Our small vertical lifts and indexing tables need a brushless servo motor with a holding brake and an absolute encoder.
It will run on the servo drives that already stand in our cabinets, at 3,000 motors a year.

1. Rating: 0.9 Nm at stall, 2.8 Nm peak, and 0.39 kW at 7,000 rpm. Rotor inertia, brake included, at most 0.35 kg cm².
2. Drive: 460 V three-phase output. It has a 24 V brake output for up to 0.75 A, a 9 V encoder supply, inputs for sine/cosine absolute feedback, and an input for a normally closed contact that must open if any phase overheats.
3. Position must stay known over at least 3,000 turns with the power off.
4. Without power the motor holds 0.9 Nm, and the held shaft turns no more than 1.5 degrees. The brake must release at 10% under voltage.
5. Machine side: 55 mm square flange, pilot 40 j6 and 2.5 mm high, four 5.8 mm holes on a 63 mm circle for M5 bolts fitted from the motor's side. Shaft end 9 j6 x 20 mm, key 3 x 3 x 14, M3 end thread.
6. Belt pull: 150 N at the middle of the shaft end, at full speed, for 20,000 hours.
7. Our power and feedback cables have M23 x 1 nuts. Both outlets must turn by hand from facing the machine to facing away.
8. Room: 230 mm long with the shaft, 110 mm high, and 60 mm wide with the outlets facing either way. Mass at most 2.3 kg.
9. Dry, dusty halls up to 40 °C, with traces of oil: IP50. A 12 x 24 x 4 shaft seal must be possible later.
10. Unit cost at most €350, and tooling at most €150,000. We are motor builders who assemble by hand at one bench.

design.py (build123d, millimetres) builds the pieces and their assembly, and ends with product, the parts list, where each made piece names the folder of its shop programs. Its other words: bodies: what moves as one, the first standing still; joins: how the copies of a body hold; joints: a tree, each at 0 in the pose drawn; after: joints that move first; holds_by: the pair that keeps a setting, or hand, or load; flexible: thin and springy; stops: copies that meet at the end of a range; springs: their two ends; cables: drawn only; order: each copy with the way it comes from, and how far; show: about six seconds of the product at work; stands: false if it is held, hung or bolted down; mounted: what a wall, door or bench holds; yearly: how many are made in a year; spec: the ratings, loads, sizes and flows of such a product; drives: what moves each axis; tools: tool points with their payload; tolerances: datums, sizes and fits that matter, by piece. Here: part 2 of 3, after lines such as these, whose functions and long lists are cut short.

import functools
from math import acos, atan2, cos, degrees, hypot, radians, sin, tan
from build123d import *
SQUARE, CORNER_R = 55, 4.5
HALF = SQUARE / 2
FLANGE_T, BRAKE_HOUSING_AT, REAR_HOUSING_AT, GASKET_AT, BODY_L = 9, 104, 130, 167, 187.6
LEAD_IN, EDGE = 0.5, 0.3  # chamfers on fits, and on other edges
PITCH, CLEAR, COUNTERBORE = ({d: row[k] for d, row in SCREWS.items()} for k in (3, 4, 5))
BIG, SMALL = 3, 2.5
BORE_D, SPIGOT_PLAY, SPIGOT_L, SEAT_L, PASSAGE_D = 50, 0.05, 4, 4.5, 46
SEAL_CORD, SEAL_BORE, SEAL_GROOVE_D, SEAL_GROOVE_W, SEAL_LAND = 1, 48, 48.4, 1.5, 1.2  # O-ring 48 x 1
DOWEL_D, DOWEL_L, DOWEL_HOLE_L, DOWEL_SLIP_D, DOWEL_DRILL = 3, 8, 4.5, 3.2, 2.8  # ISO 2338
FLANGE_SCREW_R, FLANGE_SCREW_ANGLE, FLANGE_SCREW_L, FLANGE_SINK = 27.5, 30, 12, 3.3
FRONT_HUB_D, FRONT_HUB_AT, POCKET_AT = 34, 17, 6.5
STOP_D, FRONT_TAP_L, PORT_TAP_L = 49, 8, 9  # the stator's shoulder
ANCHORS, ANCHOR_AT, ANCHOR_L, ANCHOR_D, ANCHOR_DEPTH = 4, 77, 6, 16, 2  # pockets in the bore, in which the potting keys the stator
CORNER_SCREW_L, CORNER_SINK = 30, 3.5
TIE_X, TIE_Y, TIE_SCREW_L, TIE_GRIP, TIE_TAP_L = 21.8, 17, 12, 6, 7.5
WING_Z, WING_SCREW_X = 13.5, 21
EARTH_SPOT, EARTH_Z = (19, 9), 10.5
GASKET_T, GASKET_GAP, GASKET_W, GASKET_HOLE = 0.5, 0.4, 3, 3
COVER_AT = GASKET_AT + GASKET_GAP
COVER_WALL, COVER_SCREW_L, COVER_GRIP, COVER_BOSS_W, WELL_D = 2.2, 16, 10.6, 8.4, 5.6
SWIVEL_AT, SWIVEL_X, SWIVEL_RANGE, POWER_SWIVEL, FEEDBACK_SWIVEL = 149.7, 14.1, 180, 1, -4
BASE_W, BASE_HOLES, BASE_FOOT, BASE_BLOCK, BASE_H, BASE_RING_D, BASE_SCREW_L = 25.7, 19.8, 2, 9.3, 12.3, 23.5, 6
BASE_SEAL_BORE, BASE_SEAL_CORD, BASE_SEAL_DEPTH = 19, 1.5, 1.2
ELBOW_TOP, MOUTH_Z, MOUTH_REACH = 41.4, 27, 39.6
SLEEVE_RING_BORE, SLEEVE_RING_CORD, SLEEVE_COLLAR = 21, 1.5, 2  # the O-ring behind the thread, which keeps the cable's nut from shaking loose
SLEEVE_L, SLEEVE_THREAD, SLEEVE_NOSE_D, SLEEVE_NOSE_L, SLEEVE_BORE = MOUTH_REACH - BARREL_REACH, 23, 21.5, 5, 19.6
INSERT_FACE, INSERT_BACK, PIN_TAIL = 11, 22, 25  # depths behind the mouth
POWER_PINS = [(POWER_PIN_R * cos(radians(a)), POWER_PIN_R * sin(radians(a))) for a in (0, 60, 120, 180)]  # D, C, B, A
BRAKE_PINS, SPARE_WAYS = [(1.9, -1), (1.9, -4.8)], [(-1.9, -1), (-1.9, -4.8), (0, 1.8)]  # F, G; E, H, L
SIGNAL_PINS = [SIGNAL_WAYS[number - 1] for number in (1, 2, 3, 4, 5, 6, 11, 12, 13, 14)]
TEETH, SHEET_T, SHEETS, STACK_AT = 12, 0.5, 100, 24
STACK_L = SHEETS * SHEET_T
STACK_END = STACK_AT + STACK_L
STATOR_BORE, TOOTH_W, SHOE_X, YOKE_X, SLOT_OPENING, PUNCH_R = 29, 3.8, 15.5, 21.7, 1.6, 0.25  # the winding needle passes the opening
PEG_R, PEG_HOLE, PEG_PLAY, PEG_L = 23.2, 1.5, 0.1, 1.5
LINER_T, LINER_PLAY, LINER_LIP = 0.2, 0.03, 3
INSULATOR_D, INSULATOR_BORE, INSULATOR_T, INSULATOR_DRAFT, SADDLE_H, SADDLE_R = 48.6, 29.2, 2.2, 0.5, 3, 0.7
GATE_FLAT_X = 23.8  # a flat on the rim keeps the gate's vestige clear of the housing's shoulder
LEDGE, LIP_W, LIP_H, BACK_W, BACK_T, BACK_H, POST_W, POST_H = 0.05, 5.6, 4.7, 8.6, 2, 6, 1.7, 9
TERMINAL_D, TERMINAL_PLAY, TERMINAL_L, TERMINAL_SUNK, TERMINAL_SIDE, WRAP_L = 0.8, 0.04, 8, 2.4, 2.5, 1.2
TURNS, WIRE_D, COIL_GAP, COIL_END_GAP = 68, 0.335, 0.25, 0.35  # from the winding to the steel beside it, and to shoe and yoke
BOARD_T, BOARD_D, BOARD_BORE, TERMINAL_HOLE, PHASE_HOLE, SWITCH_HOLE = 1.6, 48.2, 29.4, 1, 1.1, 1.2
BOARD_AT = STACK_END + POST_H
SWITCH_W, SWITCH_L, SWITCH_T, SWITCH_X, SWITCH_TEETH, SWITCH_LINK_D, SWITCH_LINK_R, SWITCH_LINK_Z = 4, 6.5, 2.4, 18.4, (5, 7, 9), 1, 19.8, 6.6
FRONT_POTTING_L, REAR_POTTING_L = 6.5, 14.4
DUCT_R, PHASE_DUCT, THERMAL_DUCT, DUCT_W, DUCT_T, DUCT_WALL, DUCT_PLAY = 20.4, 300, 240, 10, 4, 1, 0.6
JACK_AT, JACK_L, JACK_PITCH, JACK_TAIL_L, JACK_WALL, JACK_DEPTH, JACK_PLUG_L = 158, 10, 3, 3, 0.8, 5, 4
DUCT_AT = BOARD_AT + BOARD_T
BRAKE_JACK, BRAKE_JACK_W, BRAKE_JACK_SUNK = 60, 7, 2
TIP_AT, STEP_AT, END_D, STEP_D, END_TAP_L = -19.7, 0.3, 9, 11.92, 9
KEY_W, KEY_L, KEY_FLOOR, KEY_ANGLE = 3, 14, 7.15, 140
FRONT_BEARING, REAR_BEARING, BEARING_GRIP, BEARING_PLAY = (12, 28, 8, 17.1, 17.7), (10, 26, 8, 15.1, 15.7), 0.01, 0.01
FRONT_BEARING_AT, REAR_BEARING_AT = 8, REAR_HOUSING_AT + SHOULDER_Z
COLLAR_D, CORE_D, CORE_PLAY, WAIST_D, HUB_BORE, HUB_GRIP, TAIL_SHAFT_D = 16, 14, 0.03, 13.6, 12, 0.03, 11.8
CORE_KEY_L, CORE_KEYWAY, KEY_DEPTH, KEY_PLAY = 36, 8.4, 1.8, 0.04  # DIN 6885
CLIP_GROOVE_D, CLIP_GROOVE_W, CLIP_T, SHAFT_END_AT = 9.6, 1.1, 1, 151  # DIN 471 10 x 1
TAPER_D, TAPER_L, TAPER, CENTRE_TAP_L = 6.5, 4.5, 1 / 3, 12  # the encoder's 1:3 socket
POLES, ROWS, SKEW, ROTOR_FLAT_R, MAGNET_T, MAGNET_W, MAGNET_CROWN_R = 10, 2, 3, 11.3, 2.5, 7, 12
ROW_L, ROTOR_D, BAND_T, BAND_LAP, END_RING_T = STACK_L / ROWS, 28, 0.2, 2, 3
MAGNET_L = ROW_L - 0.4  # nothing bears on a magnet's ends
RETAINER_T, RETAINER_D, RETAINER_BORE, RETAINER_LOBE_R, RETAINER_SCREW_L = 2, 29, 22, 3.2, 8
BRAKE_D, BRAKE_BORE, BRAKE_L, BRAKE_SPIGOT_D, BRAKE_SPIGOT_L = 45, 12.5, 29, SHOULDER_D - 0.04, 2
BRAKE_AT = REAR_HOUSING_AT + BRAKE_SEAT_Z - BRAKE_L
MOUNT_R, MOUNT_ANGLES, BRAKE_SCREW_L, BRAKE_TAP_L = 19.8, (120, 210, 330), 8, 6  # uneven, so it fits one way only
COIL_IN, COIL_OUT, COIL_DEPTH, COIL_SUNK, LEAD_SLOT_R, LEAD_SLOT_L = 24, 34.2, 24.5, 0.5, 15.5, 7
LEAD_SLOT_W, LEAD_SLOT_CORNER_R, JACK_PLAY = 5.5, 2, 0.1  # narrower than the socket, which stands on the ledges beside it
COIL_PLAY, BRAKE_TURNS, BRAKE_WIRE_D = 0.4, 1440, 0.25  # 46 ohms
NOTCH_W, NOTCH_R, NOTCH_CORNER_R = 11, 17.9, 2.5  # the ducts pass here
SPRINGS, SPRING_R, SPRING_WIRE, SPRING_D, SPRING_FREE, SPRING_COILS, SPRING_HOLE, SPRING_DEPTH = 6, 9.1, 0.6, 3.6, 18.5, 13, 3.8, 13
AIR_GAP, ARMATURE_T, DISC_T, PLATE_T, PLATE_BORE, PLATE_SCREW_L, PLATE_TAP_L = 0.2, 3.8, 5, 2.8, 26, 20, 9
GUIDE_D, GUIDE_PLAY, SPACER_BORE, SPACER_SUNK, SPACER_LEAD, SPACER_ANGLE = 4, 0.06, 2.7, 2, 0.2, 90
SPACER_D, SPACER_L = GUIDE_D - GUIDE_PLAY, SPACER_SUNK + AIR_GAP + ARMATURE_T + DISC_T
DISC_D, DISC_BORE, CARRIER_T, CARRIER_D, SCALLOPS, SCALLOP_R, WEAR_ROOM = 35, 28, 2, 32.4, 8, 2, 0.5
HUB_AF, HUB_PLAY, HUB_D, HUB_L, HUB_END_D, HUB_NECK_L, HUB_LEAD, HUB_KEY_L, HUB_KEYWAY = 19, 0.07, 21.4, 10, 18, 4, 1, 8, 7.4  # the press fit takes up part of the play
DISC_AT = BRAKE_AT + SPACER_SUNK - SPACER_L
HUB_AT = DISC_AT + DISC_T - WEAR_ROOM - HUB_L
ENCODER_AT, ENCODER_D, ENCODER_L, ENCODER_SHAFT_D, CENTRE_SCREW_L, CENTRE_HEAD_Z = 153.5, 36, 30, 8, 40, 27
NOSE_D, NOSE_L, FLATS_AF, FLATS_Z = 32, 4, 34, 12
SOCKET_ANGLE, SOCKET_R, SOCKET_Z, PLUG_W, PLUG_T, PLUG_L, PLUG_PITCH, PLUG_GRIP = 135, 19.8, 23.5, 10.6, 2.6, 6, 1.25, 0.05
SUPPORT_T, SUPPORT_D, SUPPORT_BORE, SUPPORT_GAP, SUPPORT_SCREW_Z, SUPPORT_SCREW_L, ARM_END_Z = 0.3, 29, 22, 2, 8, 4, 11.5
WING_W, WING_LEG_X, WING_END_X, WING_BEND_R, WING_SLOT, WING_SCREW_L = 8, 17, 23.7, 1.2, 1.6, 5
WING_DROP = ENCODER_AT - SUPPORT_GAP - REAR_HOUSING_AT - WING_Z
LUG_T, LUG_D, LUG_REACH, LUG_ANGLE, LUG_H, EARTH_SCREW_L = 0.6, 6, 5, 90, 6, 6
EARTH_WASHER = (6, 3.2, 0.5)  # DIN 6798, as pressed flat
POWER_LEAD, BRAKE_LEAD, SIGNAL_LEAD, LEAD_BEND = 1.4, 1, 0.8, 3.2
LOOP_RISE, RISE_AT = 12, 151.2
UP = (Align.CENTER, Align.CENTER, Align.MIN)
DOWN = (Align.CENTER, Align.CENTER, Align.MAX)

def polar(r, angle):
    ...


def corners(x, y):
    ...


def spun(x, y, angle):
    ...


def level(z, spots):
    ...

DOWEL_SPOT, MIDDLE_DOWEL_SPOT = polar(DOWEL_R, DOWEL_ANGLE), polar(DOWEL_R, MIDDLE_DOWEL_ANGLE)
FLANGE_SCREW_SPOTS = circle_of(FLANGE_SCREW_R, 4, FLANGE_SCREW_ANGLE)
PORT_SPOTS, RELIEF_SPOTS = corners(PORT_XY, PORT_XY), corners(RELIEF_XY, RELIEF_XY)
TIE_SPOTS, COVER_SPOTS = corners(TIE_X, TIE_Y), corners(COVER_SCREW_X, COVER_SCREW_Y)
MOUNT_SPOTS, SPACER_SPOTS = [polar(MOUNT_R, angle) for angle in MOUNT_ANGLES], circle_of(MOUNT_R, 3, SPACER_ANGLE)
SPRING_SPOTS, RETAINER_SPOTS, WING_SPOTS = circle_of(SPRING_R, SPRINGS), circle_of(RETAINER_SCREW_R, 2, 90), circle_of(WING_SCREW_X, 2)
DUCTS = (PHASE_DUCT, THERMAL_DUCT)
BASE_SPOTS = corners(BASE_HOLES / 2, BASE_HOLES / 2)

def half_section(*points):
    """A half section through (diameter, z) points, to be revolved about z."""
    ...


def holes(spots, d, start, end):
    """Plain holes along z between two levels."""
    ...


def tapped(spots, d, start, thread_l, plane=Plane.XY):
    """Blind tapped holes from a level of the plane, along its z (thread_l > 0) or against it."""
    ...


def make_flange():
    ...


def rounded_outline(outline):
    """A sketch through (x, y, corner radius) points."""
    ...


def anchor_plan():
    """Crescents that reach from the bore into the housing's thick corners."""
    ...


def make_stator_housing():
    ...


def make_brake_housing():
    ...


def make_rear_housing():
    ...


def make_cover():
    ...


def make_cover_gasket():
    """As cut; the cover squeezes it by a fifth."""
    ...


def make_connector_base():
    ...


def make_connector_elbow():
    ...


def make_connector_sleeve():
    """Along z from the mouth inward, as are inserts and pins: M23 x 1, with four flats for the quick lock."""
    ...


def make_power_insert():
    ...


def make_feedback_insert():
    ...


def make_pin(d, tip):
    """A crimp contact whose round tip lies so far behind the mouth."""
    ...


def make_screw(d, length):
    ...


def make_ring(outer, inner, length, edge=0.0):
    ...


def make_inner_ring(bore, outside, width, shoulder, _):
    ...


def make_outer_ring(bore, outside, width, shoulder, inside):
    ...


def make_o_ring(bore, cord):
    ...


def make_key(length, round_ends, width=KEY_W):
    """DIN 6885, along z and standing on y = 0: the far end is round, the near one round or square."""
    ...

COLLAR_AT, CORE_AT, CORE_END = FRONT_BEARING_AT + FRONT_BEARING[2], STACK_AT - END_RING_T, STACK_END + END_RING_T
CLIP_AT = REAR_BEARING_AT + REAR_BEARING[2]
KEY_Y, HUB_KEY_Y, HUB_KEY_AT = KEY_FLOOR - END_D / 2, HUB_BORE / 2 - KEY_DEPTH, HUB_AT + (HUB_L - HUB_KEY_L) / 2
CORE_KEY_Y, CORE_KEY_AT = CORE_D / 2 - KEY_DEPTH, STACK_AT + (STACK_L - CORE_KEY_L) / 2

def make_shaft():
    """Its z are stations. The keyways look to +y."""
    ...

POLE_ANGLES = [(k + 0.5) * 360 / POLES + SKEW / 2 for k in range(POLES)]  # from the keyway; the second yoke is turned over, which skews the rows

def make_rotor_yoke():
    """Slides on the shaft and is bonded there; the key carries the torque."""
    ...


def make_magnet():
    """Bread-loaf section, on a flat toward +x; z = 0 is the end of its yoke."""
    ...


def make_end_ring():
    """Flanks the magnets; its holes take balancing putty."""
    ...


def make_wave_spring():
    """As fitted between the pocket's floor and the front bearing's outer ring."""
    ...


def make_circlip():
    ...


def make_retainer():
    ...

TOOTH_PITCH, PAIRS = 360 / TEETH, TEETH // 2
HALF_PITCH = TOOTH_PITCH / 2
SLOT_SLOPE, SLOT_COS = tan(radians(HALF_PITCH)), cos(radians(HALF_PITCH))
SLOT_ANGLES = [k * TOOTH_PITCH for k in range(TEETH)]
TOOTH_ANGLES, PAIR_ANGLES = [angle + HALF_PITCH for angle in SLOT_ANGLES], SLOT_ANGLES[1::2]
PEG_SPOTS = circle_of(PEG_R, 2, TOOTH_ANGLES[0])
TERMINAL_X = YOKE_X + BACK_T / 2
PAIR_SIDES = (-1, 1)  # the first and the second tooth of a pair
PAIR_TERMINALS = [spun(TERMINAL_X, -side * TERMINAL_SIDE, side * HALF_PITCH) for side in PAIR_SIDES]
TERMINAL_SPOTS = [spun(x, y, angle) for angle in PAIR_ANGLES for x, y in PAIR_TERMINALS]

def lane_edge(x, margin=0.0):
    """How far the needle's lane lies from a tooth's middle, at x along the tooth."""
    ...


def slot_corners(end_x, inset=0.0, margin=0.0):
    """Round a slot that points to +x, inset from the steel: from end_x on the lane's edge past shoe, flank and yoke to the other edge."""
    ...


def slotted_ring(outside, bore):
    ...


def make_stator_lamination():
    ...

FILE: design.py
def insulator_body():
    """z = 0 lies on the stack. Each tooth has a saddle for the wire between a lip and a back wall; six posts carry the board."""
    with BuildPart() as body:
        extrude(slotted_ring(INSULATOR_D, INSULATOR_BORE), amount=INSULATOR_T)
        for inner, outer, width, top in ((INSULATOR_BORE / 2, SHOE_X, LIP_W, LIP_H), (YOKE_X, YOKE_X + BACK_T + LEDGE, BACK_W, BACK_H)):
            with BuildSketch(Plane.XY.offset(INSULATOR_T)):
                with PolarLocations((inner + outer) / 2, TEETH, HALF_PITCH):
                    Rectangle(outer - inner - 2 * LEDGE, width)
            extrude(amount=top - INSULATOR_T, taper=INSULATOR_DRAFT)
        with BuildSketch(*[Plane.YZ.rotated((0, 0, angle)).offset(SHOE_X - EDGE) for angle in TOOTH_ANGLES]):
            with Locations((0, SADDLE_H)):
                RectangleRounded(TOOTH_W - 2 * LEDGE, SADDLE_H - EDGE, SADDLE_R, align=(Align.CENTER, Align.MAX))
        extrude(amount=YOKE_X - SHOE_X + 2 * EDGE)
        with BuildSketch(Plane.XY.offset(BACK_H)):
            with PolarLocations(0, PAIRS, HALF_PITCH), Locations((TERMINAL_X, -TERMINAL_SIDE)):
                Rectangle(POST_W, POST_W)
        extrude(amount=POST_H - BACK_H, taper=INSULATOR_DRAFT)
    return body.part


def make_end_insulator():
    with BuildPart() as insulator:
        add(insulator_body())
        split(bisect_by=Plane.YZ.rotated((0, -INSULATOR_DRAFT, 0)).offset(GATE_FLAT_X), keep=Keep.BOTTOM)
        with Locations(*PEG_SPOTS):
            Cone((PEG_HOLE - EDGE) / 2, (PEG_HOLE - PEG_PLAY) / 2, PEG_L, align=DOWN)
        holes(TERMINAL_SPOTS, TERMINAL_D + TERMINAL_PLAY, BACK_H - TERMINAL_SUNK, BACK_H)
    return insulator.part


# Liner, coil, cut-out and potting have z = 0 in the middle of the stack.
STACK_MID, FACE_Z = STACK_AT + STACK_L / 2, STACK_L / 2
LINER_L, LINER_END_X = STACK_L + 2 * INSULATOR_T, SHOE_X / SLOT_COS + LINER_LIP
COIL_X = (SHOE_X + COIL_END_GAP, YOKE_X - COIL_END_GAP)
COIL_W, COIL_L, COIL_R = TOOTH_W + 2 * COIL_GAP, STACK_L + 2 * SADDLE_H, SADDLE_R + COIL_GAP
TERMINAL_Z = FACE_Z + BACK_H - TERMINAL_SUNK


def make_slot_liner():
    """Covers all the steel of a slot and stands out past the stack; its lips fold back over the coils beside the opening."""
    faces = []
    for inset, margin, radius in ((LINER_PLAY, 0, 2 * LINER_T), (LINER_PLAY + LINER_T, LINER_T, LINER_T)):
        first, *bends, last = slot_corners(LINER_END_X, inset, margin)
        faces.append([(*first, 0), *[(x, y, radius) for x, y in bends], (*last, 0)])
    with BuildPart() as liner:
        extrude(rounded_outline(faces[0] + faces[1][::-1]), amount=LINER_L / 2, both=True)
    return liner.part


def build_at(x):
    """The winding fills its side of the slot up to the needle's lane, so it deepens outward."""
    return lane_edge(x, COIL_GAP) - COIL_W / 2


def strand(start, end):
    with Locations(Plane(start, z_dir=Vector(end) - Vector(start))):
        Cylinder(WIRE_D / 2, (Vector(end) - Vector(start)).length, align=UP)


def coil_body():
    """Two neighbouring coils from one wire, wound opposite ways; each end is wrapped round a terminal pin."""
    wrap_z, rise_x, build = FACE_Z + BACK_H + WRAP_L / 2, COIL_X[1] - WIRE_D, build_at(COIL_X[1])
    with BuildPart() as body:
        for side, terminal in zip(PAIR_SIDES, PAIR_TERMINALS):
            with BuildSketch(Plane.ZY.rotated((0, 0, side * HALF_PITCH)).offset(-COIL_X[1])):
                RectangleRounded(COIL_L + 2 * build, COIL_W + 2 * build, COIL_R + build)
            extrude(amount=COIL_X[1] - COIL_X[0], taper=HALF_PITCH)
            rise = spun(rise_x, -side * TERMINAL_SIDE, side * HALF_PITCH)
            strand((*rise, COIL_L / 2 + 1), (*rise, wrap_z + WIRE_D))
            strand((*spun(rise_x - WIRE_D, -side * TERMINAL_SIDE, side * HALF_PITCH), wrap_z), (*terminal, wrap_z))
            with Locations((*terminal, wrap_z)):
                Cylinder(TERMINAL_D / 2 + WIRE_D, WRAP_L)
        strand((rise_x, -COIL_W / 2, COIL_L / 2), (rise_x, COIL_W / 2, COIL_L / 2))
    return body.part


def make_stator_coil():
    with BuildPart() as coil:
        add(coil_body())
        with BuildSketch(*[Plane.YZ.rotated((0, 0, side * HALF_PITCH)).offset(SHOE_X) for side in PAIR_SIDES]):
            RectangleRounded(COIL_W, COIL_L, COIL_R)
        extrude(amount=YOKE_X - SHOE_X, mode=Mode.SUBTRACT)
        holes(PAIR_TERMINALS, TERMINAL_D, TERMINAL_Z, TERMINAL_Z + TERMINAL_L)
    return coil.part


PHASE_SPOTS = [spun(DUCT_R, way * JACK_PITCH, PHASE_DUCT) for way in (-1, 0, 1)]  # U, V, W
SWITCH_SPOTS = [spun(DUCT_R, way * JACK_PITCH / 2, THERMAL_DUCT) for way in (-1, 1)]


def make_thermal_switch():
    """Three cut-outs in series on one sleeved pair of wires: each lies on the copper of another phase."""
    first, last = TOOTH_ANGLES[SWITCH_TEETH[0]], TOOTH_ANGLES[SWITCH_TEETH[-1]]
    on_coil = Pos(SWITCH_X, 0, COIL_L / 2 + build_at(SWITCH_X)) * Rot(0, -HALF_PITCH, 0)
    with BuildPart() as switch:
        with BuildSketch(*[Rot(0, 0, TOOTH_ANGLES[tooth]) * on_coil for tooth in SWITCH_TEETH]):
            RectangleRounded(SWITCH_W, SWITCH_L, 1)
        extrude(amount=SWITCH_T)
        with BuildSketch(Plane.XZ.rotated((0, 0, first))):
            with Locations((SWITCH_LINK_R, FACE_Z + SWITCH_LINK_Z)):
                RectangleRounded(SWITCH_LINK_D, SWITCH_LINK_D, EDGE)
        revolve(axis=Axis.Z, revolution_arc=last - first)
        with Locations(*level(FACE_Z + SWITCH_LINK_Z, SWITCH_SPOTS)):
            Cylinder(SIGNAL_LEAD / 2, POST_H + BOARD_T - SWITCH_LINK_Z, align=UP)
    return switch.part


def resin_ring(d, length):
    """The resin on one end of the stack, up to its insulator's plate and round its rim."""
    return half_section((INSULATOR_BORE, FACE_Z + INSULATOR_T), (INSULATOR_D, FACE_Z + INSULATOR_T), (INSULATOR_D, FACE_Z), (d, FACE_Z), (d, FACE_Z + length), (INSULATOR_BORE, FACE_Z + length))


TURNED_OVER = Rot(0, 0, HALF_PITCH) * Rot(180, 0, 0) * Rot(0, 0, -HALF_PITCH)  # about the pegs' line


def make_front_potting():
    insulator, coils = insulator_body(), coil_body()
    with BuildPart() as resin:
        revolve(TURNED_OVER * resin_ring(STOP_D, FRONT_POTTING_L), Axis.Z)
        with Locations(TURNED_OVER * Pos(0, 0, FACE_Z)):
            add(insulator, mode=Mode.SUBTRACT)
        with PolarLocations(0, PAIRS, PAIR_ANGLES[0]):
            add(coils, mode=Mode.SUBTRACT)
    return resin.part


def make_rear_potting():
    """Buries the board and its pins, holds the ducts, runs along the slots between the coils, and fills the housing's anchor pockets."""
    insulator, coils, switch = insulator_body(), coil_body(), make_thermal_switch()
    with BuildPart() as resin:
        revolve(resin_ring(BORE_D, REAR_POTTING_L), Axis.Z)
        extrude(Plane.XY.offset(ANCHOR_AT - STACK_MID) * anchor_plan(), amount=ANCHOR_L)
        with BuildSketch():
            with PolarLocations((STATOR_BORE / 2 + YOKE_X) / 2 + EDGE, TEETH):
                Rectangle(YOKE_X - STATOR_BORE / 2, SLOT_OPENING - 2 * LINER_PLAY)
        extrude(amount=LINER_L / 2, both=True)
        with Locations((0, 0, FACE_Z)):
            add(insulator, mode=Mode.SUBTRACT)
        with PolarLocations(0, PAIRS, PAIR_ANGLES[0]):
            add(coils, mode=Mode.SUBTRACT)
        add(switch, mode=Mode.SUBTRACT)
        holes(TERMINAL_SPOTS, TERMINAL_D, TERMINAL_Z, TERMINAL_Z + TERMINAL_L)
        extrude(Plane.XY.offset(FACE_Z + POST_H) * board_outline(), amount=BOARD_T, mode=Mode.SUBTRACT)
        with BuildSketch(Plane.XY.offset(FACE_Z + POST_H + BOARD_T)):
            with Locations(*DUCT_PLACES):
                RectangleRounded(DUCT_T, DUCT_W, DUCT_CORNER_R)
        extrude(amount=REAR_POTTING_L, mode=Mode.SUBTRACT)
    return resin.part


def board_outline():
    with BuildSketch() as outline:
        Circle(BOARD_D / 2)
        Circle(BOARD_BORE / 2, mode=Mode.SUBTRACT)
    return outline.sketch


def make_connection_board():
    with BuildPart() as board:
        extrude(board_outline(), amount=BOARD_T)
        holes(TERMINAL_SPOTS, TERMINAL_HOLE, 0, BOARD_T)
        holes(PHASE_SPOTS, PHASE_HOLE, 0, BOARD_T)
        holes(SWITCH_SPOTS, SWITCH_HOLE, 0, BOARD_T)
    return board.part


# ---------------------------------------------------------------- ducts, sockets and plugs: x points outward
DUCT_CORNER_R, DUCT_L = DUCT_T / 2 - 0.1, JACK_AT - DUCT_AT
DUCT_PLACES = [Rot(0, 0, angle) * Pos(DUCT_R, 0) for angle in DUCTS]
BRAKE_JACK_PLACE = Rot(0, 0, BRAKE_JACK) * Pos(DUCT_R, 0)


def duct_section(width=DUCT_W, inset=0.0):
    with BuildSketch() as section:
        RectangleRounded(DUCT_T - 2 * inset, width - 2 * inset, DUCT_CORNER_R - inset)
    return section.sketch


def make_lead_duct():
    with BuildPart() as duct:
        extrude(duct_section(), amount=DUCT_L)
        extrude(duct_section(inset=DUCT_WALL), amount=DUCT_L, mode=Mode.SUBTRACT)
    return duct.part


def plug_nose(width, key_side):
    """z = 0 is the socket's mouth. The key's side tells the plugs apart."""
    with BuildPart() as nose:
        extrude(duct_section(width, JACK_WALL), amount=-JACK_DEPTH)
        with Locations((DUCT_T / 2 - JACK_WALL, key_side * JACK_PITCH / 4, 0)):
            Box(JACK_WALL, 1, JACK_DEPTH, align=DOWN)
    return nose.part


def make_lead_socket(width, key_side, tail_l=0):
    with BuildPart() as socket:
        extrude(duct_section(width), amount=-JACK_L)
        chamfer(socket.edges().group_by(Axis.Z)[-1], EDGE)
        if tail_l:
            extrude(Plane.XY.offset(-JACK_L) * duct_section(width, DUCT_WALL + 0.02), amount=-tail_l)
        add(plug_nose(width - PLUG_GRIP, key_side), mode=Mode.SUBTRACT)
    return socket.part


def make_lead_plug(width, key_side):
    with BuildPart() as plug:
        extrude(duct_section(width), amount=JACK_PLUG_L)
        add(plug_nose(width, key_side))
    return plug.part


# ---------------------------------------------------------------- brake: springs apply it, 24 V releases it
BRAKE_BACK_Z = BRAKE_L + BRAKE_SPIGOT_L
BRAKE_BACK = [(BRAKE_SPIGOT_D - 2 * EDGE, BRAKE_BACK_Z), (BRAKE_SPIGOT_D, BRAKE_BACK_Z - EDGE), (BRAKE_SPIGOT_D, BRAKE_L), (BRAKE_D - 2 * EDGE, BRAKE_L), (BRAKE_D, BRAKE_L - EDGE)]
JACK_SEAT_R, JACK_SEAT_W = DUCT_R - (DUCT_T + JACK_PLAY) / 2, BRAKE_JACK_W + JACK_PLAY


def rim_notches(angles, floor_r, width, corner_r=NOTCH_CORNER_R):
    """Notches that open outward from a flat floor."""
    with BuildSketch() as notches:
        for angle in angles:
            with PolarLocations(floor_r + BRAKE_D / 4, 1, angle):
                RectangleRounded(BRAKE_D / 2, width, corner_r)
    return notches.sketch


def make_brake_body():
    """z = 0 is the pole face. Its spigot centres it in the bearing wall."""
    with BuildPart() as body:
        revolve(half_section((BRAKE_BORE, 0), (BRAKE_BORE, BRAKE_BACK_Z), *BRAKE_BACK, (BRAKE_D, EDGE), (BRAKE_D - 2 * EDGE, 0)), Axis.Z)
        revolve(half_section((COIL_IN, 0), (COIL_OUT, 0), (COIL_OUT, COIL_DEPTH), (COIL_IN, COIL_DEPTH)), Axis.Z, mode=Mode.SUBTRACT)
        extrude(rim_notches(DUCTS, NOTCH_R, NOTCH_W), amount=BRAKE_L, mode=Mode.SUBTRACT)
        holes(SPRING_SPOTS, SPRING_HOLE, 0, SPRING_DEPTH)
        holes(SPACER_SPOTS, GUIDE_D, 0, SPACER_SUNK)
        tapped(SPACER_SPOTS, SMALL, 0, PLATE_TAP_L)
        tapped(MOUNT_SPOTS, BIG, BRAKE_L, -BRAKE_TAP_L)
        back = Plane.XY.offset(BRAKE_L)
        extrude(back * rim_notches([BRAKE_JACK], LEAD_SLOT_R, LEAD_SLOT_W, LEAD_SLOT_CORNER_R), amount=-LEAD_SLOT_L, mode=Mode.SUBTRACT)  # lets the coil's leads out
        extrude(back * rim_notches([BRAKE_JACK], JACK_SEAT_R, JACK_SEAT_W, LEAD_SLOT_CORNER_R), amount=-BRAKE_JACK_SUNK, mode=Mode.SUBTRACT)  # seat for their socket
    return body.part


def brake_blank(bore, thickness):
    with BuildPart() as blank:
        Cylinder(BRAKE_D / 2, thickness, align=UP)
        Hole(bore / 2)
        extrude(rim_notches(DUCTS, NOTCH_R, NOTCH_W), amount=thickness, mode=Mode.SUBTRACT)
    return blank.part


def make_armature():
    with BuildPart() as armature:
        add(brake_blank(BRAKE_BORE, ARMATURE_T))
        holes(SPACER_SPOTS, GUIDE_D, 0, ARMATURE_T)  # reamed: they slide on the spacers and take the torque
    return armature.part


def make_brake_plate():
    with BuildPart() as plate:
        add(brake_blank(PLATE_BORE, PLATE_T))
        holes(SPACER_SPOTS, CLEAR[SMALL], 0, PLATE_T)
    return plate.part


def make_brake_spacer():
    with BuildPart() as spacer:
        Cylinder(SPACER_D / 2, SPACER_L, align=UP)
        chamfer(spacer.edges().filter_by(GeomType.CIRCLE), SPACER_LEAD)
        Hole(SPACER_BORE / 2)
    return spacer.part


def make_brake_spring():
    return make_ring(SPRING_D, SPRING_D - 2 * SPRING_WIRE, SPRING_DEPTH + AIR_GAP)


CARRIER_Z = (DISC_T - CARRIER_T) / 2


def carrier_outline():
    """Scallops in the rim key the lining."""
    with BuildSketch() as outline:
        Circle(CARRIER_D / 2)
        with PolarLocations(CARRIER_D / 2 + 0.2, SCALLOPS, 180 / SCALLOPS):
            Circle(SCALLOP_R, mode=Mode.SUBTRACT)
    return outline.sketch


def make_disc_carrier():
    """Steel drives steel: its hexagon slides on the hub. z = 0 is the lining's face."""
    with BuildPart() as carrier:
        with BuildSketch(Plane.XY.offset(CARRIER_Z)):
            add(carrier_outline())
            RegularPolygon(HUB_AF / 2, 6, major_radius=False, mode=Mode.SUBTRACT)
        extrude(amount=CARRIER_T)
    return carrier.part


def make_friction_disc():
    """The lining, pressed round the carrier's rim."""
    with BuildPart() as disc:
        Cylinder(DISC_D / 2, DISC_T, align=UP)
        Hole(DISC_BORE / 2)
        extrude(Plane.XY.offset(CARRIER_Z) * carrier_outline(), amount=CARRIER_T, mode=Mode.SUBTRACT)
    return disc.part


HUB_OUTSIDE = [(HUB_END_D, HUB_L), (HUB_D, HUB_L - HUB_LEAD), (HUB_D, HUB_NECK_L), (HUB_END_D, HUB_NECK_L), (HUB_END_D, EDGE), (HUB_END_D - 2 * EDGE, 0)]


def make_brake_hub():
    with BuildPart() as hub:
        with BuildSketch():
            RegularPolygon((HUB_AF - HUB_PLAY) / 2, 6, major_radius=False)
        extrude(amount=HUB_L)
        bore = [(HUB_BORE + 2 * EDGE, 0), (HUB_BORE, EDGE), (HUB_BORE, HUB_L - EDGE), (HUB_BORE + 2 * EDGE, HUB_L)]
        revolve(half_section(*bore, *HUB_OUTSIDE), Axis.Z, mode=Mode.INTERSECT)
        Box(HUB_KEYWAY, KEY_W, HUB_L, align=(Align.MIN, Align.CENTER, Align.MIN), mode=Mode.SUBTRACT)
    return hub.part


# ---------------------------------------------------------------- encoder: z = 0 is its front face
FLAT_PLACES = [Rot(0, 0, turn) * Pos(0, FLATS_AF / 2, SUPPORT_SCREW_Z) * Rot(-90, 0, 0) for turn in (0, 180)]  # their z points out of the two flats


def make_encoder_body():
    with BuildPart() as body:
        revolve(half_section((ENCODER_SHAFT_D + 0.1, 0), (NOSE_D, 0), (NOSE_D, NOSE_L), (ENCODER_D, NOSE_L + 1), (ENCODER_D, FLATS_Z), (ENCODER_D - 0.6, FLATS_Z), (ENCODER_D - 0.6, ENCODER_L - 1),
                             (ENCODER_D - 2.6, ENCODER_L), (18, ENCODER_L), (11, CENTRE_HEAD_Z), (ENCODER_SHAFT_D + 0.1, CENTRE_HEAD_Z)), Axis.Z)
        with PolarLocations(FLATS_AF / 2, 2, 90):
            Box(ENCODER_D, ENCODER_D, FLATS_Z, align=(Align.MIN, Align.CENTER, Align.MIN), mode=Mode.SUBTRACT)
        with Locations(Rot(0, 0, SOCKET_ANGLE) * Pos(SOCKET_R - 1, 0, SOCKET_Z)):  # socket for the plug
            Box(PLUG_T + 3.6, PLUG_W + 2, PLUG_L, align=UP)
        with Locations(PLUG_PLACE):
            add(make_encoder_plug(PLUG_W - PLUG_GRIP), mode=Mode.SUBTRACT)
        with Locations(*FLAT_PLACES):
            Cylinder(SMALL / 2, SUPPORT_SCREW_L + 1, align=DOWN, mode=Mode.SUBTRACT)
    return body.part


def make_encoder_shaft():
    mouth, stub = SHAFT_END_AT - ENCODER_AT, TAPER_L - EDGE
    with BuildPart() as shaft:
        revolve(half_section((BIG + 0.2, mouth - stub), (TAPER_D - TAPER * stub, mouth - stub), (TAPER_D, mouth), (TAPER_D, 0),
                             (ENCODER_SHAFT_D, 0), (ENCODER_SHAFT_D, CENTRE_HEAD_Z), (BIG + 0.2, CENTRE_HEAD_Z)), Axis.Z)
    return shaft.part


PLUG_PLACE = Rot(0, 0, SOCKET_ANGLE) * Pos(SOCKET_R, 0, SOCKET_Z - PLUG_L / 2)


def make_encoder_plug(width=PLUG_W):
    with BuildPart() as plug:
        Box(PLUG_T, width, PLUG_L, align=UP)
        with Locations((PLUG_T / 2, PLUG_W / 4, 0)):  # key
            Box(0.8, 1.2, PLUG_L, align=UP)
    return plug.part


ARM_BEND_Y = FLATS_AF / 2 - WING_BEND_R  # where the arms leave the ring's plane


def support_plan(end_x, end_y, corner_r=0.0):
    """The ring, with its wings ending at end_x and its arms at end_y."""
    with BuildSketch() as plan:
        Circle(SUPPORT_D / 2)
        RectangleRounded(2 * end_x, WING_W, 1)
        add(rounded_outline([(x, y, corner_r) for x, y in corners(WING_W / 2, end_y)]))
        fillet(plan.vertices().filter_by(lambda v: abs(hypot(v.X, v.Y) - SUPPORT_D / 2) < 0.01), 1)
        Circle(SUPPORT_BORE / 2, mode=Mode.SUBTRACT)
        with PolarLocations(end_x - WING_END_X + WING_SCREW_X, 2):  # slots, to align the encoder
            SlotCenterToCenter(WING_SLOT, CLEAR[SMALL], rotation=90, mode=Mode.SUBTRACT)
    return plan.sketch


def support_arm():
    t, y, top = SUPPORT_T, FLATS_AF / 2, SUPPORT_GAP + ARM_END_Z
    with BuildPart() as arm:
        section = [(ARM_BEND_Y - 1, -t, 0), (y + t, -t, WING_BEND_R + t), (y + t, top, 0), (y, top, 0), (y, 0, WING_BEND_R), (ARM_BEND_Y - 1, 0, 0)]
        extrude(Plane.YZ * rounded_outline(section), amount=WING_W / 2, both=True)
        fillet(arm.edges().filter_by(Axis.Y).group_by(Axis.Z)[-1], 1)
        with Locations(Pos(0, 0, SUPPORT_GAP) * FLAT_PLACES[0]):
            Cylinder(CLEAR[SMALL] / 2, 1, mode=Mode.SUBTRACT)
    return arm.part


def make_torque_support():
    """A free ring, stiff only against turning: two wings reach forward to the housing, and two arms across them back to the encoder.
    Its quarters give along the axis both ways, 9 N a millimetre; wings and arms each give to run-out one way. z = 0 is the ring's rear face."""
    t, leg, foot, arm = SUPPORT_T, WING_LEG_X, -WING_DROP, support_arm()
    wing = [(leg, -t, WING_BEND_R), (leg, foot, WING_BEND_R + t), (WING_END_X, foot, 0), (WING_END_X, foot + t, 0), (leg + t, foot + t, WING_BEND_R), (leg + t, 0, WING_BEND_R + t)]
    with BuildPart() as support:
        extrude(Plane.XZ * rounded_outline(wing + [(-x, z, r) for x, z, r in wing[::-1]]), amount=ARM_BEND_Y, both=True)
        extrude(support_plan(WING_END_X, ARM_BEND_Y), amount=foot, mode=Mode.INTERSECT)
        with PolarLocations(0, 2):
            add(arm)
    return support.part


def make_earth_lug():
    with BuildPart() as lug:
        with BuildSketch():
            Circle(LUG_D / 2)
            with Locations((LUG_REACH / 2, 0)):
                SlotCenterToCenter(LUG_REACH, POWER_LEAD + 1)
            Circle(BIG / 2 + 0.1, mode=Mode.SUBTRACT)
        extrude(amount=LUG_T)
        with Locations((LUG_REACH, 0)):  # crimp barrel
            Cylinder(POWER_LEAD / 2 + 0.5, LUG_H, align=UP)
    return lug.part


# ---------------------------------------------------------------- places
def station(at, turn=0):
    """The place of a piece on the motor's axis."""
    return Plane((0, at, HALF), x_dir=(-1, 0, 0), z_dir=(0, 1, 0)).location * Rot(0, 0, turn)


def point(spot, at):
    """A spot of a cross-section at a station, in the product's frame."""
    return Vector(-spot[0], at, HALF + spot[1])


def from_front(at, spots):
    return [station(at) * Pos(*spot) * Rot(180, 0, 0) for spot in spots]


def from_rear(at, spots):
    return [station(at) * Pos(*spot) for spot in spots]


POWER_BASE, FEEDBACK_BASE = Pos(-SWIVEL_X, SWIVEL_AT, SQUARE), Pos(SWIVEL_X, SWIVEL_AT, SQUARE)
POWER_ELBOW, FEEDBACK_ELBOW = POWER_BASE * Rot(0, 0, POWER_SWIVEL), FEEDBACK_BASE * Rot(0, 0, FEEDBACK_SWIVEL)
MOUTH = Plane((0, -MOUTH_REACH, MOUTH_Z), x_dir=(-1, 0, 0), z_dir=(0, 1, 0)).location
POWER_MOUTH, FEEDBACK_MOUTH = POWER_ELBOW * MOUTH, FEEDBACK_ELBOW * MOUTH
SEAL_MIDDLE = SEAL_LAND + SEAL_GROOVE_W / 2
ROW_PLACES = [station(STACK_AT, KEY_ANGLE + 90), station(STACK_END, KEY_ANGLE + 90) * Rot(180, 0, 0)]
PLATE_AT, ARMATURE_AT = DISC_AT - PLATE_T, DISC_AT + DISC_T
JACK_MOUTH_AT, BRAKE_MOUTH_AT = JACK_AT + JACK_L, BRAKE_AT + BRAKE_L - BRAKE_JACK_SUNK + JACK_L
PHASE_MOUTH, THERMAL_MOUTH = (station(JACK_MOUTH_AT) * place for place in DUCT_PLACES)
BRAKE_MOUTH = station(BRAKE_MOUTH_AT) * BRAKE_JACK_PLACE


# ---------------------------------------------------------------- leads
def cable(d, colour, route, swivel=None):
    """A lead round the corners of its route."""
    through = [(route[0], (route[1] - route[0]).normalized())]
    for before, corner, after in zip(route, route[1:], route[2:]):
        come, go = (corner - before).normalized(), (after - corner).normalized()
        reach = LEAD_BEND * d * tan(radians(come.get_angle(go)) / 2)
        through += [(corner - come * reach, come), (corner + go * reach, go)]
    through.append((route[-1], (route[-1] - route[-2]).normalized()))
    return {"d": d, "finish": f"{colour} plastic", "through": [[swivel if p.Z > SQUARE + BASE_H else "frame", list(p), list(t)] for p, t in through]}


def lead(d, colour, start, way, swivel, pin):
    """A receptacle's pigtail: from its plug or lug along its way, and up through the neck to the tail of a pin."""
    elbow = POWER_ELBOW if swivel == "power elbow" else FEEDBACK_ELBOW
    in_elbow = [(elbow * Pos(-pin[0], y, MOUTH_Z + pin[1])).position for y in (0.55 * pin[1], PIN_TAIL - MOUTH_REACH)]
    return cable(d, colour, [start, *way, *in_elbow], swivel)


def duct_lead(d, colour, spot):
    """From the board straight through a duct to its socket."""
    return cable(d, colour, [point(spot, DUCT_AT), point(spot, JACK_AT - JACK_TAIL_L)])


def service_loop(d, colour, spot, turn_at, side_spot, rise_at, swivel, pin):
    """From a duct's plug round in the cover, and forward past the encoder's side to the neck."""
    way = [point(spot, turn_at), point(side_spot, turn_at), point((side_spot[0], side_spot[1] + LOOP_RISE), rise_at)]
    return lead(d, colour, point(spot, JACK_MOUTH_AT + JACK_PLUG_L), way, swivel, pin)


def brake_leads(colour, side, turn_at, loop_spot, rise_at, pin):
    """From the coil to its socket, and from the plug in a loop to the neck."""
    coil, spot = spun((COIL_OUT - COIL_PLAY) / 2, side, BRAKE_JACK), spun(DUCT_R, side, BRAKE_JACK)
    level_at = BRAKE_AT + BRAKE_L - LEAD_SLOT_L + BRAKE_LEAD
    way = [point(spot, turn_at), point(loop_spot, turn_at), point(loop_spot, rise_at)]
    return [cable(BRAKE_LEAD, colour, [point(coil, level_at), point(spot, level_at), point(spot, BRAKE_MOUTH_AT - JACK_L)]),
            lead(BRAKE_LEAD, colour, point(spot, BRAKE_MOUTH_AT + JACK_PLUG_L), way, "power elbow", pin)]


def encoder_lead(colour, way_number, pin):
    spot = spun(SOCKET_R, (way_number - 3.5) * PLUG_PITCH, SOCKET_ANGLE)
    return lead(SIGNAL_LEAD, colour, point(spot, ENCODER_AT + SOCKET_Z - PLUG_L / 2), [point(spot, RISE_AT + 0.4 * pin[1])], "feedback elbow", pin)


LUG_SPOT = (EARTH_SPOT[0] + polar(LUG_REACH, LUG_ANGLE)[0], EARTH_SPOT[1] + polar(LUG_REACH, LUG_ANGLE)[1])
PHASE_COLOURS = ["brown", "black", "blue"]  # U, V, W
ENCODER_COLOURS = ["white", "brown", "pink", "black", "grey", "violet", "red", "blue"]  # sine, cosine and data pairs, 9 V, common

if __name__ == "__main__":
    lamination, insulator, liner, coil = make_stator_lamination(), make_end_insulator(), make_slot_liner(), make_stator_coil()
    terminal, duct, sleeve_ring = make_ring(TERMINAL_D, 0, TERMINAL_L, 0.15), make_lead_duct(), make_o_ring(SLEEVE_RING_BORE, SLEEVE_RING_CORD)

    rotor_yoke, magnet, end_ring, spacer, spring = make_rotor_yoke(), make_magnet(), make_end_ring(), make_brake_spacer(), make_brake_spring()
    base, elbow, sleeve = make_connector_base(), make_connector_elbow(), make_connector_sleeve()
    power_pin, brake_pin, signal_pin = make_pin(2, 1.5), make_pin(1, 4), make_pin(1, 3.5)
    dowel, body_seal, base_seal = make_ring(DOWEL_D, 0, DOWEL_L, 0.2), make_o_ring(SEAL_BORE, SEAL_CORD), make_o_ring(BASE_SEAL_BORE, BASE_SEAL_CORD)
    assembly = Compound(children=[
        station(0) * make_flange(),  # Flange-1
        station(FLANGE_T) * make_stator_housing(),  # Stator housing-1
        station(BRAKE_HOUSING_AT) * make_brake_housing(),  # Brake housing-1
        station(REAR_HOUSING_AT) * make_rear_housing(),  # Rear housing-1
        station(GASKET_AT + (GASKET_GAP - GASKET_T) / 2) * make_cover_gasket(),  # Cover gasket-1
        station(COVER_AT) * make_cover(),  # Cover-1
        *[station(at) * body_seal for at in (FLANGE_T + SEAL_MIDDLE, BRAKE_HOUSING_AT - SEAL_MIDDLE, REAR_HOUSING_AT - SEAL_MIDDLE)],  # Body seal
        station(FLANGE_T + DOWEL_HOLE_L - DOWEL_L) * Pos(*DOWEL_SPOT) * dowel,  # Dowel-1
        station(BRAKE_HOUSING_AT - DOWEL_HOLE_L) * Pos(*MIDDLE_DOWEL_SPOT) * dowel,  # Dowel-2
        station(REAR_HOUSING_AT - DOWEL_HOLE_L) * Pos(*DOWEL_SPOT) * dowel,  # Dowel-3
        *[place * make_screw(BIG, FLANGE_SCREW_L) for place in from_front(FLANGE_SINK, FLANGE_SCREW_SPOTS)],  # Flange screw
        *[place * make_screw(BIG, CORNER_SCREW_L) for place in from_rear(REAR_HOUSING_AT - CORNER_SINK, PORT_SPOTS)],  # Corner screw
        *[place * make_screw(BIG, TIE_SCREW_L) for place in from_rear(REAR_HOUSING_AT + TIE_GRIP, TIE_SPOTS)],  # Rear housing screw
        *[place * make_screw(SMALL, COVER_SCREW_L) for place in from_rear(COVER_AT + COVER_GRIP, COVER_SPOTS)],  # Cover screw
        *[station(STACK_AT + k * SHEET_T) * lamination for k in range(SHEETS)],  # Stator lamination
        *[place * insulator for place in (station(STACK_AT) * TURNED_OVER, station(STACK_END))],  # End insulator
        *[station(STACK_MID, angle) * liner for angle in SLOT_ANGLES],  # Slot liner
        *[place * terminal for place in from_rear(STACK_MID + TERMINAL_Z, TERMINAL_SPOTS)],  # Terminal pin
        *[station(STACK_MID, angle) * coil for angle in PAIR_ANGLES],  # Stator coil
        station(STACK_MID) * make_thermal_switch(),  # Thermal switch-1
        station(BOARD_AT) * make_connection_board(),  # Connection board-1
        station(STACK_MID) * make_front_potting(),  # Front potting-1
        station(STACK_MID) * make_rear_potting(),  # Rear potting-1
        *[station(DUCT_AT) * place * duct for place in DUCT_PLACES],  # Lead duct
        PHASE_MOUTH * make_lead_socket(DUCT_W, 1, JACK_TAIL_L),  # Phase socket-1
        PHASE_MOUTH * make_lead_plug(DUCT_W, 1),  # Phase plug-1
        THERMAL_MOUTH * make_lead_socket(DUCT_W, -1, JACK_TAIL_L),  # Thermal socket-1
        THERMAL_MOUTH * make_lead_plug(DUCT_W, -1),  # Thermal plug-1
        BRAKE_MOUTH * make_lead_socket(BRAKE_JACK_W, 1),  # Brake socket-1
        BRAKE_MOUTH * make_lead_plug(BRAKE_JACK_W, 1),  # Brake plug-1
        station(0, KEY_ANGLE) * make_shaft(),  # Shaft-1
        station(TIP_AT, KEY_ANGLE) * Pos(0, KEY_Y) * make_key(KEY_L, 1),  # Shaft key-1
        station(CORE_KEY_AT, KEY_ANGLE) * Pos(0, CORE_KEY_Y) * make_key(CORE_KEY_L, 2),  # Rotor key-1
        *[place * rotor_yoke for place in ROW_PLACES],  # Rotor yoke
        *[place * Rot(0, 0, angle) * magnet for place in ROW_PLACES for angle in POLE_ANGLES],  # Magnet
        *[station(at, KEY_ANGLE) * end_ring for at in (CORE_AT, STACK_END)],  # End ring
        station(STACK_AT - BAND_LAP) * make_ring(ROTOR_D, ROTOR_D - 2 * BAND_T, STACK_L + 2 * BAND_LAP),  # Magnet band-1
        station(POCKET_AT) * make_wave_spring(),  # Wave spring-1
        station(FRONT_BEARING_AT) * make_inner_ring(*FRONT_BEARING),  # Front bearing inner ring-1
        station(FRONT_BEARING_AT) * make_outer_ring(*FRONT_BEARING),  # Front bearing outer ring-1
        station(REAR_BEARING_AT) * make_inner_ring(*REAR_BEARING),  # Rear bearing inner ring-1
        station(REAR_BEARING_AT) * make_outer_ring(*REAR_BEARING),  # Rear bearing outer ring-1
        station(CLIP_AT) * make_circlip(),  # Circlip-1
        station(CLIP_AT) * make_retainer(),  # Bearing retainer-1
        *[place * make_screw(SMALL, RETAINER_SCREW_L) for place in from_rear(CLIP_AT + RETAINER_T, RETAINER_SPOTS)],  # Retainer screw
        station(HUB_KEY_AT, KEY_ANGLE) * Pos(0, HUB_KEY_Y) * make_key(HUB_KEY_L, 2),  # Hub key-1
        station(HUB_AT, KEY_ANGLE + 90) * make_brake_hub(),  # Brake hub-1
        station(DISC_AT, KEY_ANGLE + 90) * make_disc_carrier(),  # Disc carrier-1
        station(DISC_AT, KEY_ANGLE + 90) * make_friction_disc(),  # Friction disc-1
        station(BRAKE_AT) * make_brake_body(),  # Brake body-1
        station(BRAKE_AT + COIL_SUNK) * make_ring(COIL_OUT - COIL_PLAY, COIL_IN + COIL_PLAY, COIL_DEPTH - COIL_SUNK),  # Brake coil-1
        *[place * spring for place in from_rear(BRAKE_AT - AIR_GAP, SPRING_SPOTS)],  # Brake spring
        station(ARMATURE_AT) * make_armature(),  # Armature-1
        *[place * spacer for place in from_rear(DISC_AT, SPACER_SPOTS)],  # Brake spacer
        station(PLATE_AT) * make_brake_plate(),  # Brake plate-1
        *[place * make_screw(SMALL, PLATE_SCREW_L) for place in from_front(PLATE_AT, SPACER_SPOTS)],  # Plate screw
        *[place * make_screw(BIG, BRAKE_SCREW_L) for place in from_rear(REAR_HOUSING_AT + TIE_GRIP, MOUNT_SPOTS)],  # Brake screw
        station(ENCODER_AT) * make_encoder_body(),  # Encoder body-1
        station(ENCODER_AT) * make_encoder_shaft(),  # Encoder shaft-1
        station(ENCODER_AT + CENTRE_HEAD_Z) * make_screw(BIG, CENTRE_SCREW_L),  # Encoder screw-1
        station(ENCODER_AT) * PLUG_PLACE * make_encoder_plug(),  # Encoder plug-1
        station(ENCODER_AT - SUPPORT_GAP) * make_torque_support(),  # Torque support-1
        *[station(ENCODER_AT) * place * Pos(0, 0, SUPPORT_T) * make_screw(SMALL, SUPPORT_SCREW_L) for place in FLAT_PLACES],  # Support screw
        *[place * make_screw(SMALL, WING_SCREW_L) for place in from_rear(REAR_HOUSING_AT + WING_Z + SUPPORT_T, WING_SPOTS)],  # Wing screw
        station(REAR_HOUSING_AT + EARTH_Z) * Pos(*EARTH_SPOT) * Rot(0, 0, LUG_ANGLE) * make_earth_lug(),  # Earth lug-1
        station(REAR_HOUSING_AT + EARTH_Z + LUG_T) * Pos(*EARTH_SPOT) * make_ring(*EARTH_WASHER),  # Earth washer-1
        station(REAR_HOUSING_AT + EARTH_Z + LUG_T + EARTH_WASHER[2]) * Pos(*EARTH_SPOT) * make_screw(BIG, EARTH_SCREW_L),  # Earth screw-1
        *[place * Pos(0, 0, BASE_SEAL_DEPTH / 2) * base_seal for place in (POWER_BASE, FEEDBACK_BASE)],  # Connector seal
        POWER_BASE * base,  # Power base-1
        POWER_ELBOW * elbow,  # Power elbow-1
        POWER_MOUTH * sleeve,  # Power sleeve-1
        POWER_MOUTH * make_power_insert(),  # Power insert-1
        *[POWER_MOUTH * Pos(*spot) * power_pin for spot in POWER_PINS],  # Power pin
        *[POWER_MOUTH * Pos(*spot) * brake_pin for spot in BRAKE_PINS],  # Brake pin
        FEEDBACK_BASE * base,  # Feedback base-1
        FEEDBACK_ELBOW * elbow,  # Feedback elbow-1
        FEEDBACK_MOUTH * sleeve,  # Feedback sleeve-1
        FEEDBACK_MOUTH * make_feedback_insert(),  # Feedback insert-1
        *[FEEDBACK_MOUTH * Pos(*spot) * signal_pin for spot in SIGNAL_PINS],  # Signal pin
        *[place * Pos(0, 0, SLEEVE_L - SLEEVE_COLLAR - SLEEVE_RING_CORD / 2) * sleeve_ring for place in (POWER_MOUTH, FEEDBACK_MOUTH)],  # Sleeve ring
        *[place * Pos(*spot, BASE_FOOT) * make_screw(BIG, BASE_SCREW_L) for place in (POWER_BASE, FEEDBACK_BASE) for spot in BASE_SPOTS],  # Connector screw
    ])


def copies(name, count, first=1):
    return [f"{name}-{k}" for k in range(first, first + count)]


def made(name, material, finish, **more):
    return {name: {"folder": name.lower().replace(" ", "_"), "material": material, "finish": finish, **more}}


def screw(name, d, length, finish="zinc steel"):
    return {name: {"bought": f"ISO4762 M{d}x{length}", "finish": finish}}


def put(names, way=None, travel=0, **more):
    return {"put": [names] if isinstance(names, str) else names, **({"from": way, "travel": travel} if way else {}), **more}


def held(datums, faces, band):
    """Plane faces that keep their place from the datums within a band, plus or minus."""
    return {"datums": datums, "features": [{"at": at, "place": band} for at in faces]}


def outward(spot):
    return list((point(spot, 0) - point((0, 0), 0)).normalized())


FRONT, REAR, ABOVE = [0, -1, 0], [0, 1, 0], [0, 0, 1]
KEY_SIDE = outward(polar(1, KEY_ANGLE + 90))
SPACER_FACE_R, LINING_R = (SPACER_D + SPACER_BORE) / 4, (DISC_D + DISC_BORE) / 4
BLACK = "#26272b paint"
POWER_UNIT = "M23 right-angle swivel receptacle, 9-way power, 630 V 20 A"
FEEDBACK_UNIT = "M23 right-angle swivel receptacle, 17-way signal, 125 V 3 A"
ENCODER_UNIT = "multi-turn absolute sine/cosine encoder, 36 mm, 128 periods, 4096 turns, 7 to 12 V"
LAMINATIONS, INSULATORS, LINERS = copies("Stator lamination", SHEETS), copies("End insulator", 2), copies("Slot liner", TEETH)
COILS, TERMINALS, MAGNETS, POTTING = copies("Stator coil", PAIRS), copies("Terminal pin", TEETH), copies("Magnet", ROWS * POLES), ["Front potting-1", "Rear potting-1"]
POWER_HEAD = ["Power elbow-1", "Power sleeve-1", "Power insert-1", *copies("Power pin", len(POWER_PINS)), *copies("Brake pin", len(BRAKE_PINS))]
FEEDBACK_HEAD = ["Feedback elbow-1", "Feedback sleeve-1", "Feedback insert-1", *copies("Signal pin", len(SIGNAL_PINS))]
FRONT_RINGS, REAR_RINGS = ([f"{end} bearing {ring} ring-1" for ring in ("inner", "outer")] for end in ("Front", "Rear"))

product = {
    "name": "Low-inertia servo motor, 55 mm flange, with brake",
    "yearly": 3000,
    "pieces": {
        **made("Flange", "aluminium A380", "aluminium"),
        **made("Stator housing", "aluminium 6063-T6", BLACK),
        **made("Brake housing", "aluminium 6063-T6", BLACK),
        **made("Rear housing", "aluminium A380", BLACK),
        **made("Cover", "aluminium A380", BLACK),
        **made("Cover gasket", "rubber FKM", "black rubber"),
        **made("Stator lamination", "electrical steel M400-50A", "steel"),
        **made("End insulator", "PPS-GF40", "#c9b48a plastic"),
        **made("Slot liner", "PET", "white plastic"),  # faced with aramid paper, class F
        **made("Lead duct", "PPSU", "#c9b48a plastic"),
        **made("Connection board", "FR4", "green plastic"),
        **made("Shaft", "alloy steel 42CrMo4", "steel"),
        **made("Rotor yoke", "sintered steel", "steel"),
        **made("End ring", "brass C360", "brass"),
        **made("Bearing retainer", "structural steel S355", "zinc steel"),
        **made("Brake hub", "alloy steel 42CrMo4", "blackened steel"),
        **made("Disc carrier", "structural steel S355", "blackened steel"),
        **made("Friction disc", "bakelite", "#6b4a2e plastic"),  # a filled phenolic lining for holding brakes, static friction 0.4 or more
        **made("Brake body", "free-cutting steel 11SMnPb30", "zinc steel"),
        **made("Brake spring", "spring steel", "steel"),
        **made("Armature", "mild steel S235", "blackened steel"),
        **made("Brake spacer", "stainless steel 303", "stainless steel"),
        **made("Brake plate", "mild steel S235", "blackened steel"),
        **made("Torque support", "stainless spring steel 301", "stainless steel", flexible=True),
        "Stator coil": {"bought": f"enamelled copper wire {WIRE_D} mm, class H, 2 x {TURNS} turns", "material": "copper", "finish": "copper", "grams": 13.4},
        "Terminal pin": {"bought": f"tinned terminal pin {TERMINAL_D} x {TERMINAL_L}", "material": "brass", "finish": "tin", "grams": 0.03},
        "Thermal switch": {"bought": "triple thermal cut-out switch, normally closed, 150 C", "finish": "white plastic", "grams": 1},
        "Front potting": {"bought": "epoxy potting resin, class H", "material": "epoxy", "finish": "clear", "grams": 5},
        "Rear potting": {"bought": "epoxy potting resin, class H, rear fill", "material": "epoxy", "finish": "clear", "grams": 27},
        "Phase socket": {"bought": "keyed crimp socket, 3-way, 3 mm pitch, 600 V 8 A", "finish": "white plastic", "grams": 0.7},
        "Phase plug": {"bought": "keyed crimp plug, 3-way, 3 mm pitch, 600 V 8 A", "finish": "white plastic", "grams": 0.5},
        "Thermal socket": {"bought": "keyed crimp socket, 2-way, wide body, second coding", "finish": "black plastic", "grams": 0.6},
        "Thermal plug": {"bought": "keyed crimp plug, 2-way, wide body, second coding", "finish": "black plastic", "grams": 0.4},
        "Brake socket": {"bought": "keyed crimp socket, 2-way, 3 mm pitch", "finish": "white plastic", "grams": 0.4},
        "Brake plug": {"bought": "keyed crimp plug, 2-way, 3 mm pitch", "finish": "white plastic", "grams": 0.3},
        "Magnet": {"bought": f"neodymium magnet N38SH, {MAGNET_L:g} x {MAGNET_W} x {MAGNET_T}", "finish": "nickel", "grams": 3},
        "Magnet band": {"bought": "glass-fibre banding tape", "material": "glass fibre", "finish": "clear", "grams": 2},
        "Shaft key": {"bought": f"parallel key DIN 6885 AB {KEY_W}x{KEY_W}x{KEY_L}", "material": "steel C45", "finish": "steel"},
        "Rotor key": {"bought": f"parallel key DIN 6885 A {KEY_W}x{KEY_W}x{CORE_KEY_L}", "material": "steel C45", "finish": "steel"},
        "Hub key": {"bought": f"parallel key DIN 6885 A {KEY_W}x{KEY_W}x{HUB_KEY_L}", "material": "steel C45", "finish": "steel"},
        # Both bearings are ordered sealed, with internal clearance C3 and grease for 150 C.
        "Front bearing inner ring": {"bought": "BEARING 6001"},
        "Front bearing outer ring": {"bought": "BEARING 6001"},
        "Rear bearing inner ring": {"bought": "BEARING 6000"},
        "Rear bearing outer ring": {"bought": "BEARING 6000"},
        "Wave spring": {"bought": "wave spring washer for a 28 mm bearing, 3 mm free, 40 N", "material": "spring steel", "finish": "blackened steel", "flexible": True},
        "Circlip": {"bought": "circlip DIN 471 10x1", "material": "spring steel", "finish": "blackened steel", "flexible": True},
        "Brake coil": {"bought": f"bonded solenoid coil 24 V 0.5 A, {BRAKE_TURNS} turns of {BRAKE_WIRE_D} mm", "material": "copper", "finish": "copper", "grams": 62},
        "Encoder body": {"bought": ENCODER_UNIT, "finish": "aluminium", "grams": 62,
                         "threads": [{"male": False, "d": SMALL, "pitch": PITCH[SMALL], "from": list(place.position), "to": list((place * Pos(0, 0, -SUPPORT_SCREW_L - 1)).position)} for place in FLAT_PLACES]},
        "Encoder shaft": {"bought": ENCODER_UNIT, "finish": "stainless steel", "grams": 8},
        "Encoder plug": {"bought": "keyed crimp plug, 8-way, 1.25 mm pitch", "finish": "white plastic", "grams": 0.3},
        "Earth lug": {"bought": "ring terminal M3, angled, for 0.5 mm2", "material": "copper", "finish": "tin", "grams": 0.35},
        "Power base": {"bought": POWER_UNIT, "material": "zinc", "finish": BLACK, "grams": 20},
        "Power elbow": {"bought": POWER_UNIT, "material": "zinc", "finish": BLACK, "grams": 50},
        "Power sleeve": {"bought": POWER_UNIT, "finish": "nickel", "grams": 16},
        "Power insert": {"bought": POWER_UNIT, "finish": "#5a1418 plastic", "grams": 4},
        "Power pin": {"bought": POWER_UNIT, "material": "brass", "finish": "gold", "grams": 0.7},
        "Brake pin": {"bought": POWER_UNIT, "material": "brass", "finish": "gold", "grams": 0.2},
        "Feedback base": {"bought": FEEDBACK_UNIT, "material": "zinc", "finish": BLACK, "grams": 20},
        "Feedback elbow": {"bought": FEEDBACK_UNIT, "material": "zinc", "finish": BLACK, "grams": 50},
        "Feedback sleeve": {"bought": FEEDBACK_UNIT, "finish": "nickel", "grams": 16},
        "Feedback insert": {"bought": FEEDBACK_UNIT, "finish": "#ddd6bf plastic", "grams": 4},
        "Signal pin": {"bought": FEEDBACK_UNIT, "material": "brass", "finish": "gold", "grams": 0.2},
        "Body seal": {"bought": f"ORING {SEAL_BORE}x{SEAL_CORD}", "material": "rubber FKM"},
        "Connector seal": {"bought": f"ORING {BASE_SEAL_BORE}x{BASE_SEAL_CORD}", "material": "rubber FKM"},
        "Sleeve ring": {"bought": f"ORING {SLEEVE_RING_BORE}x{SLEEVE_RING_CORD}", "material": "rubber FKM"},
        "Dowel": {"bought": f"ISO2338 {DOWEL_D}x{DOWEL_L}"},
        "Earth washer": {"bought": "serrated lock washer DIN 6798 A 3.2", "material": "spring steel", "finish": "zinc steel"},
        # Every screw but the earth's goes in with medium thread locker, which also seals under the heads of the rear housing's screws.
        **screw("Flange screw", BIG, FLANGE_SCREW_L),
        **screw("Corner screw", BIG, CORNER_SCREW_L),
        **screw("Rear housing screw", BIG, TIE_SCREW_L),
        **screw("Cover screw", SMALL, COVER_SCREW_L, "blackened steel"),
        **screw("Retainer screw", SMALL, RETAINER_SCREW_L),
        **screw("Plate screw", SMALL, PLATE_SCREW_L),  # tightened to 0.5 N m, so that the spacers don't sink into the plate
        **screw("Brake screw", BIG, BRAKE_SCREW_L),
        **screw("Encoder screw", BIG, CENTRE_SCREW_L),
        **screw("Support screw", SMALL, SUPPORT_SCREW_L),
        **screw("Wing screw", SMALL, WING_SCREW_L),
        **screw("Earth screw", BIG, EARTH_SCREW_L),
        **screw("Connector screw", BIG, BASE_SCREW_L, "blackened steel"),
    },
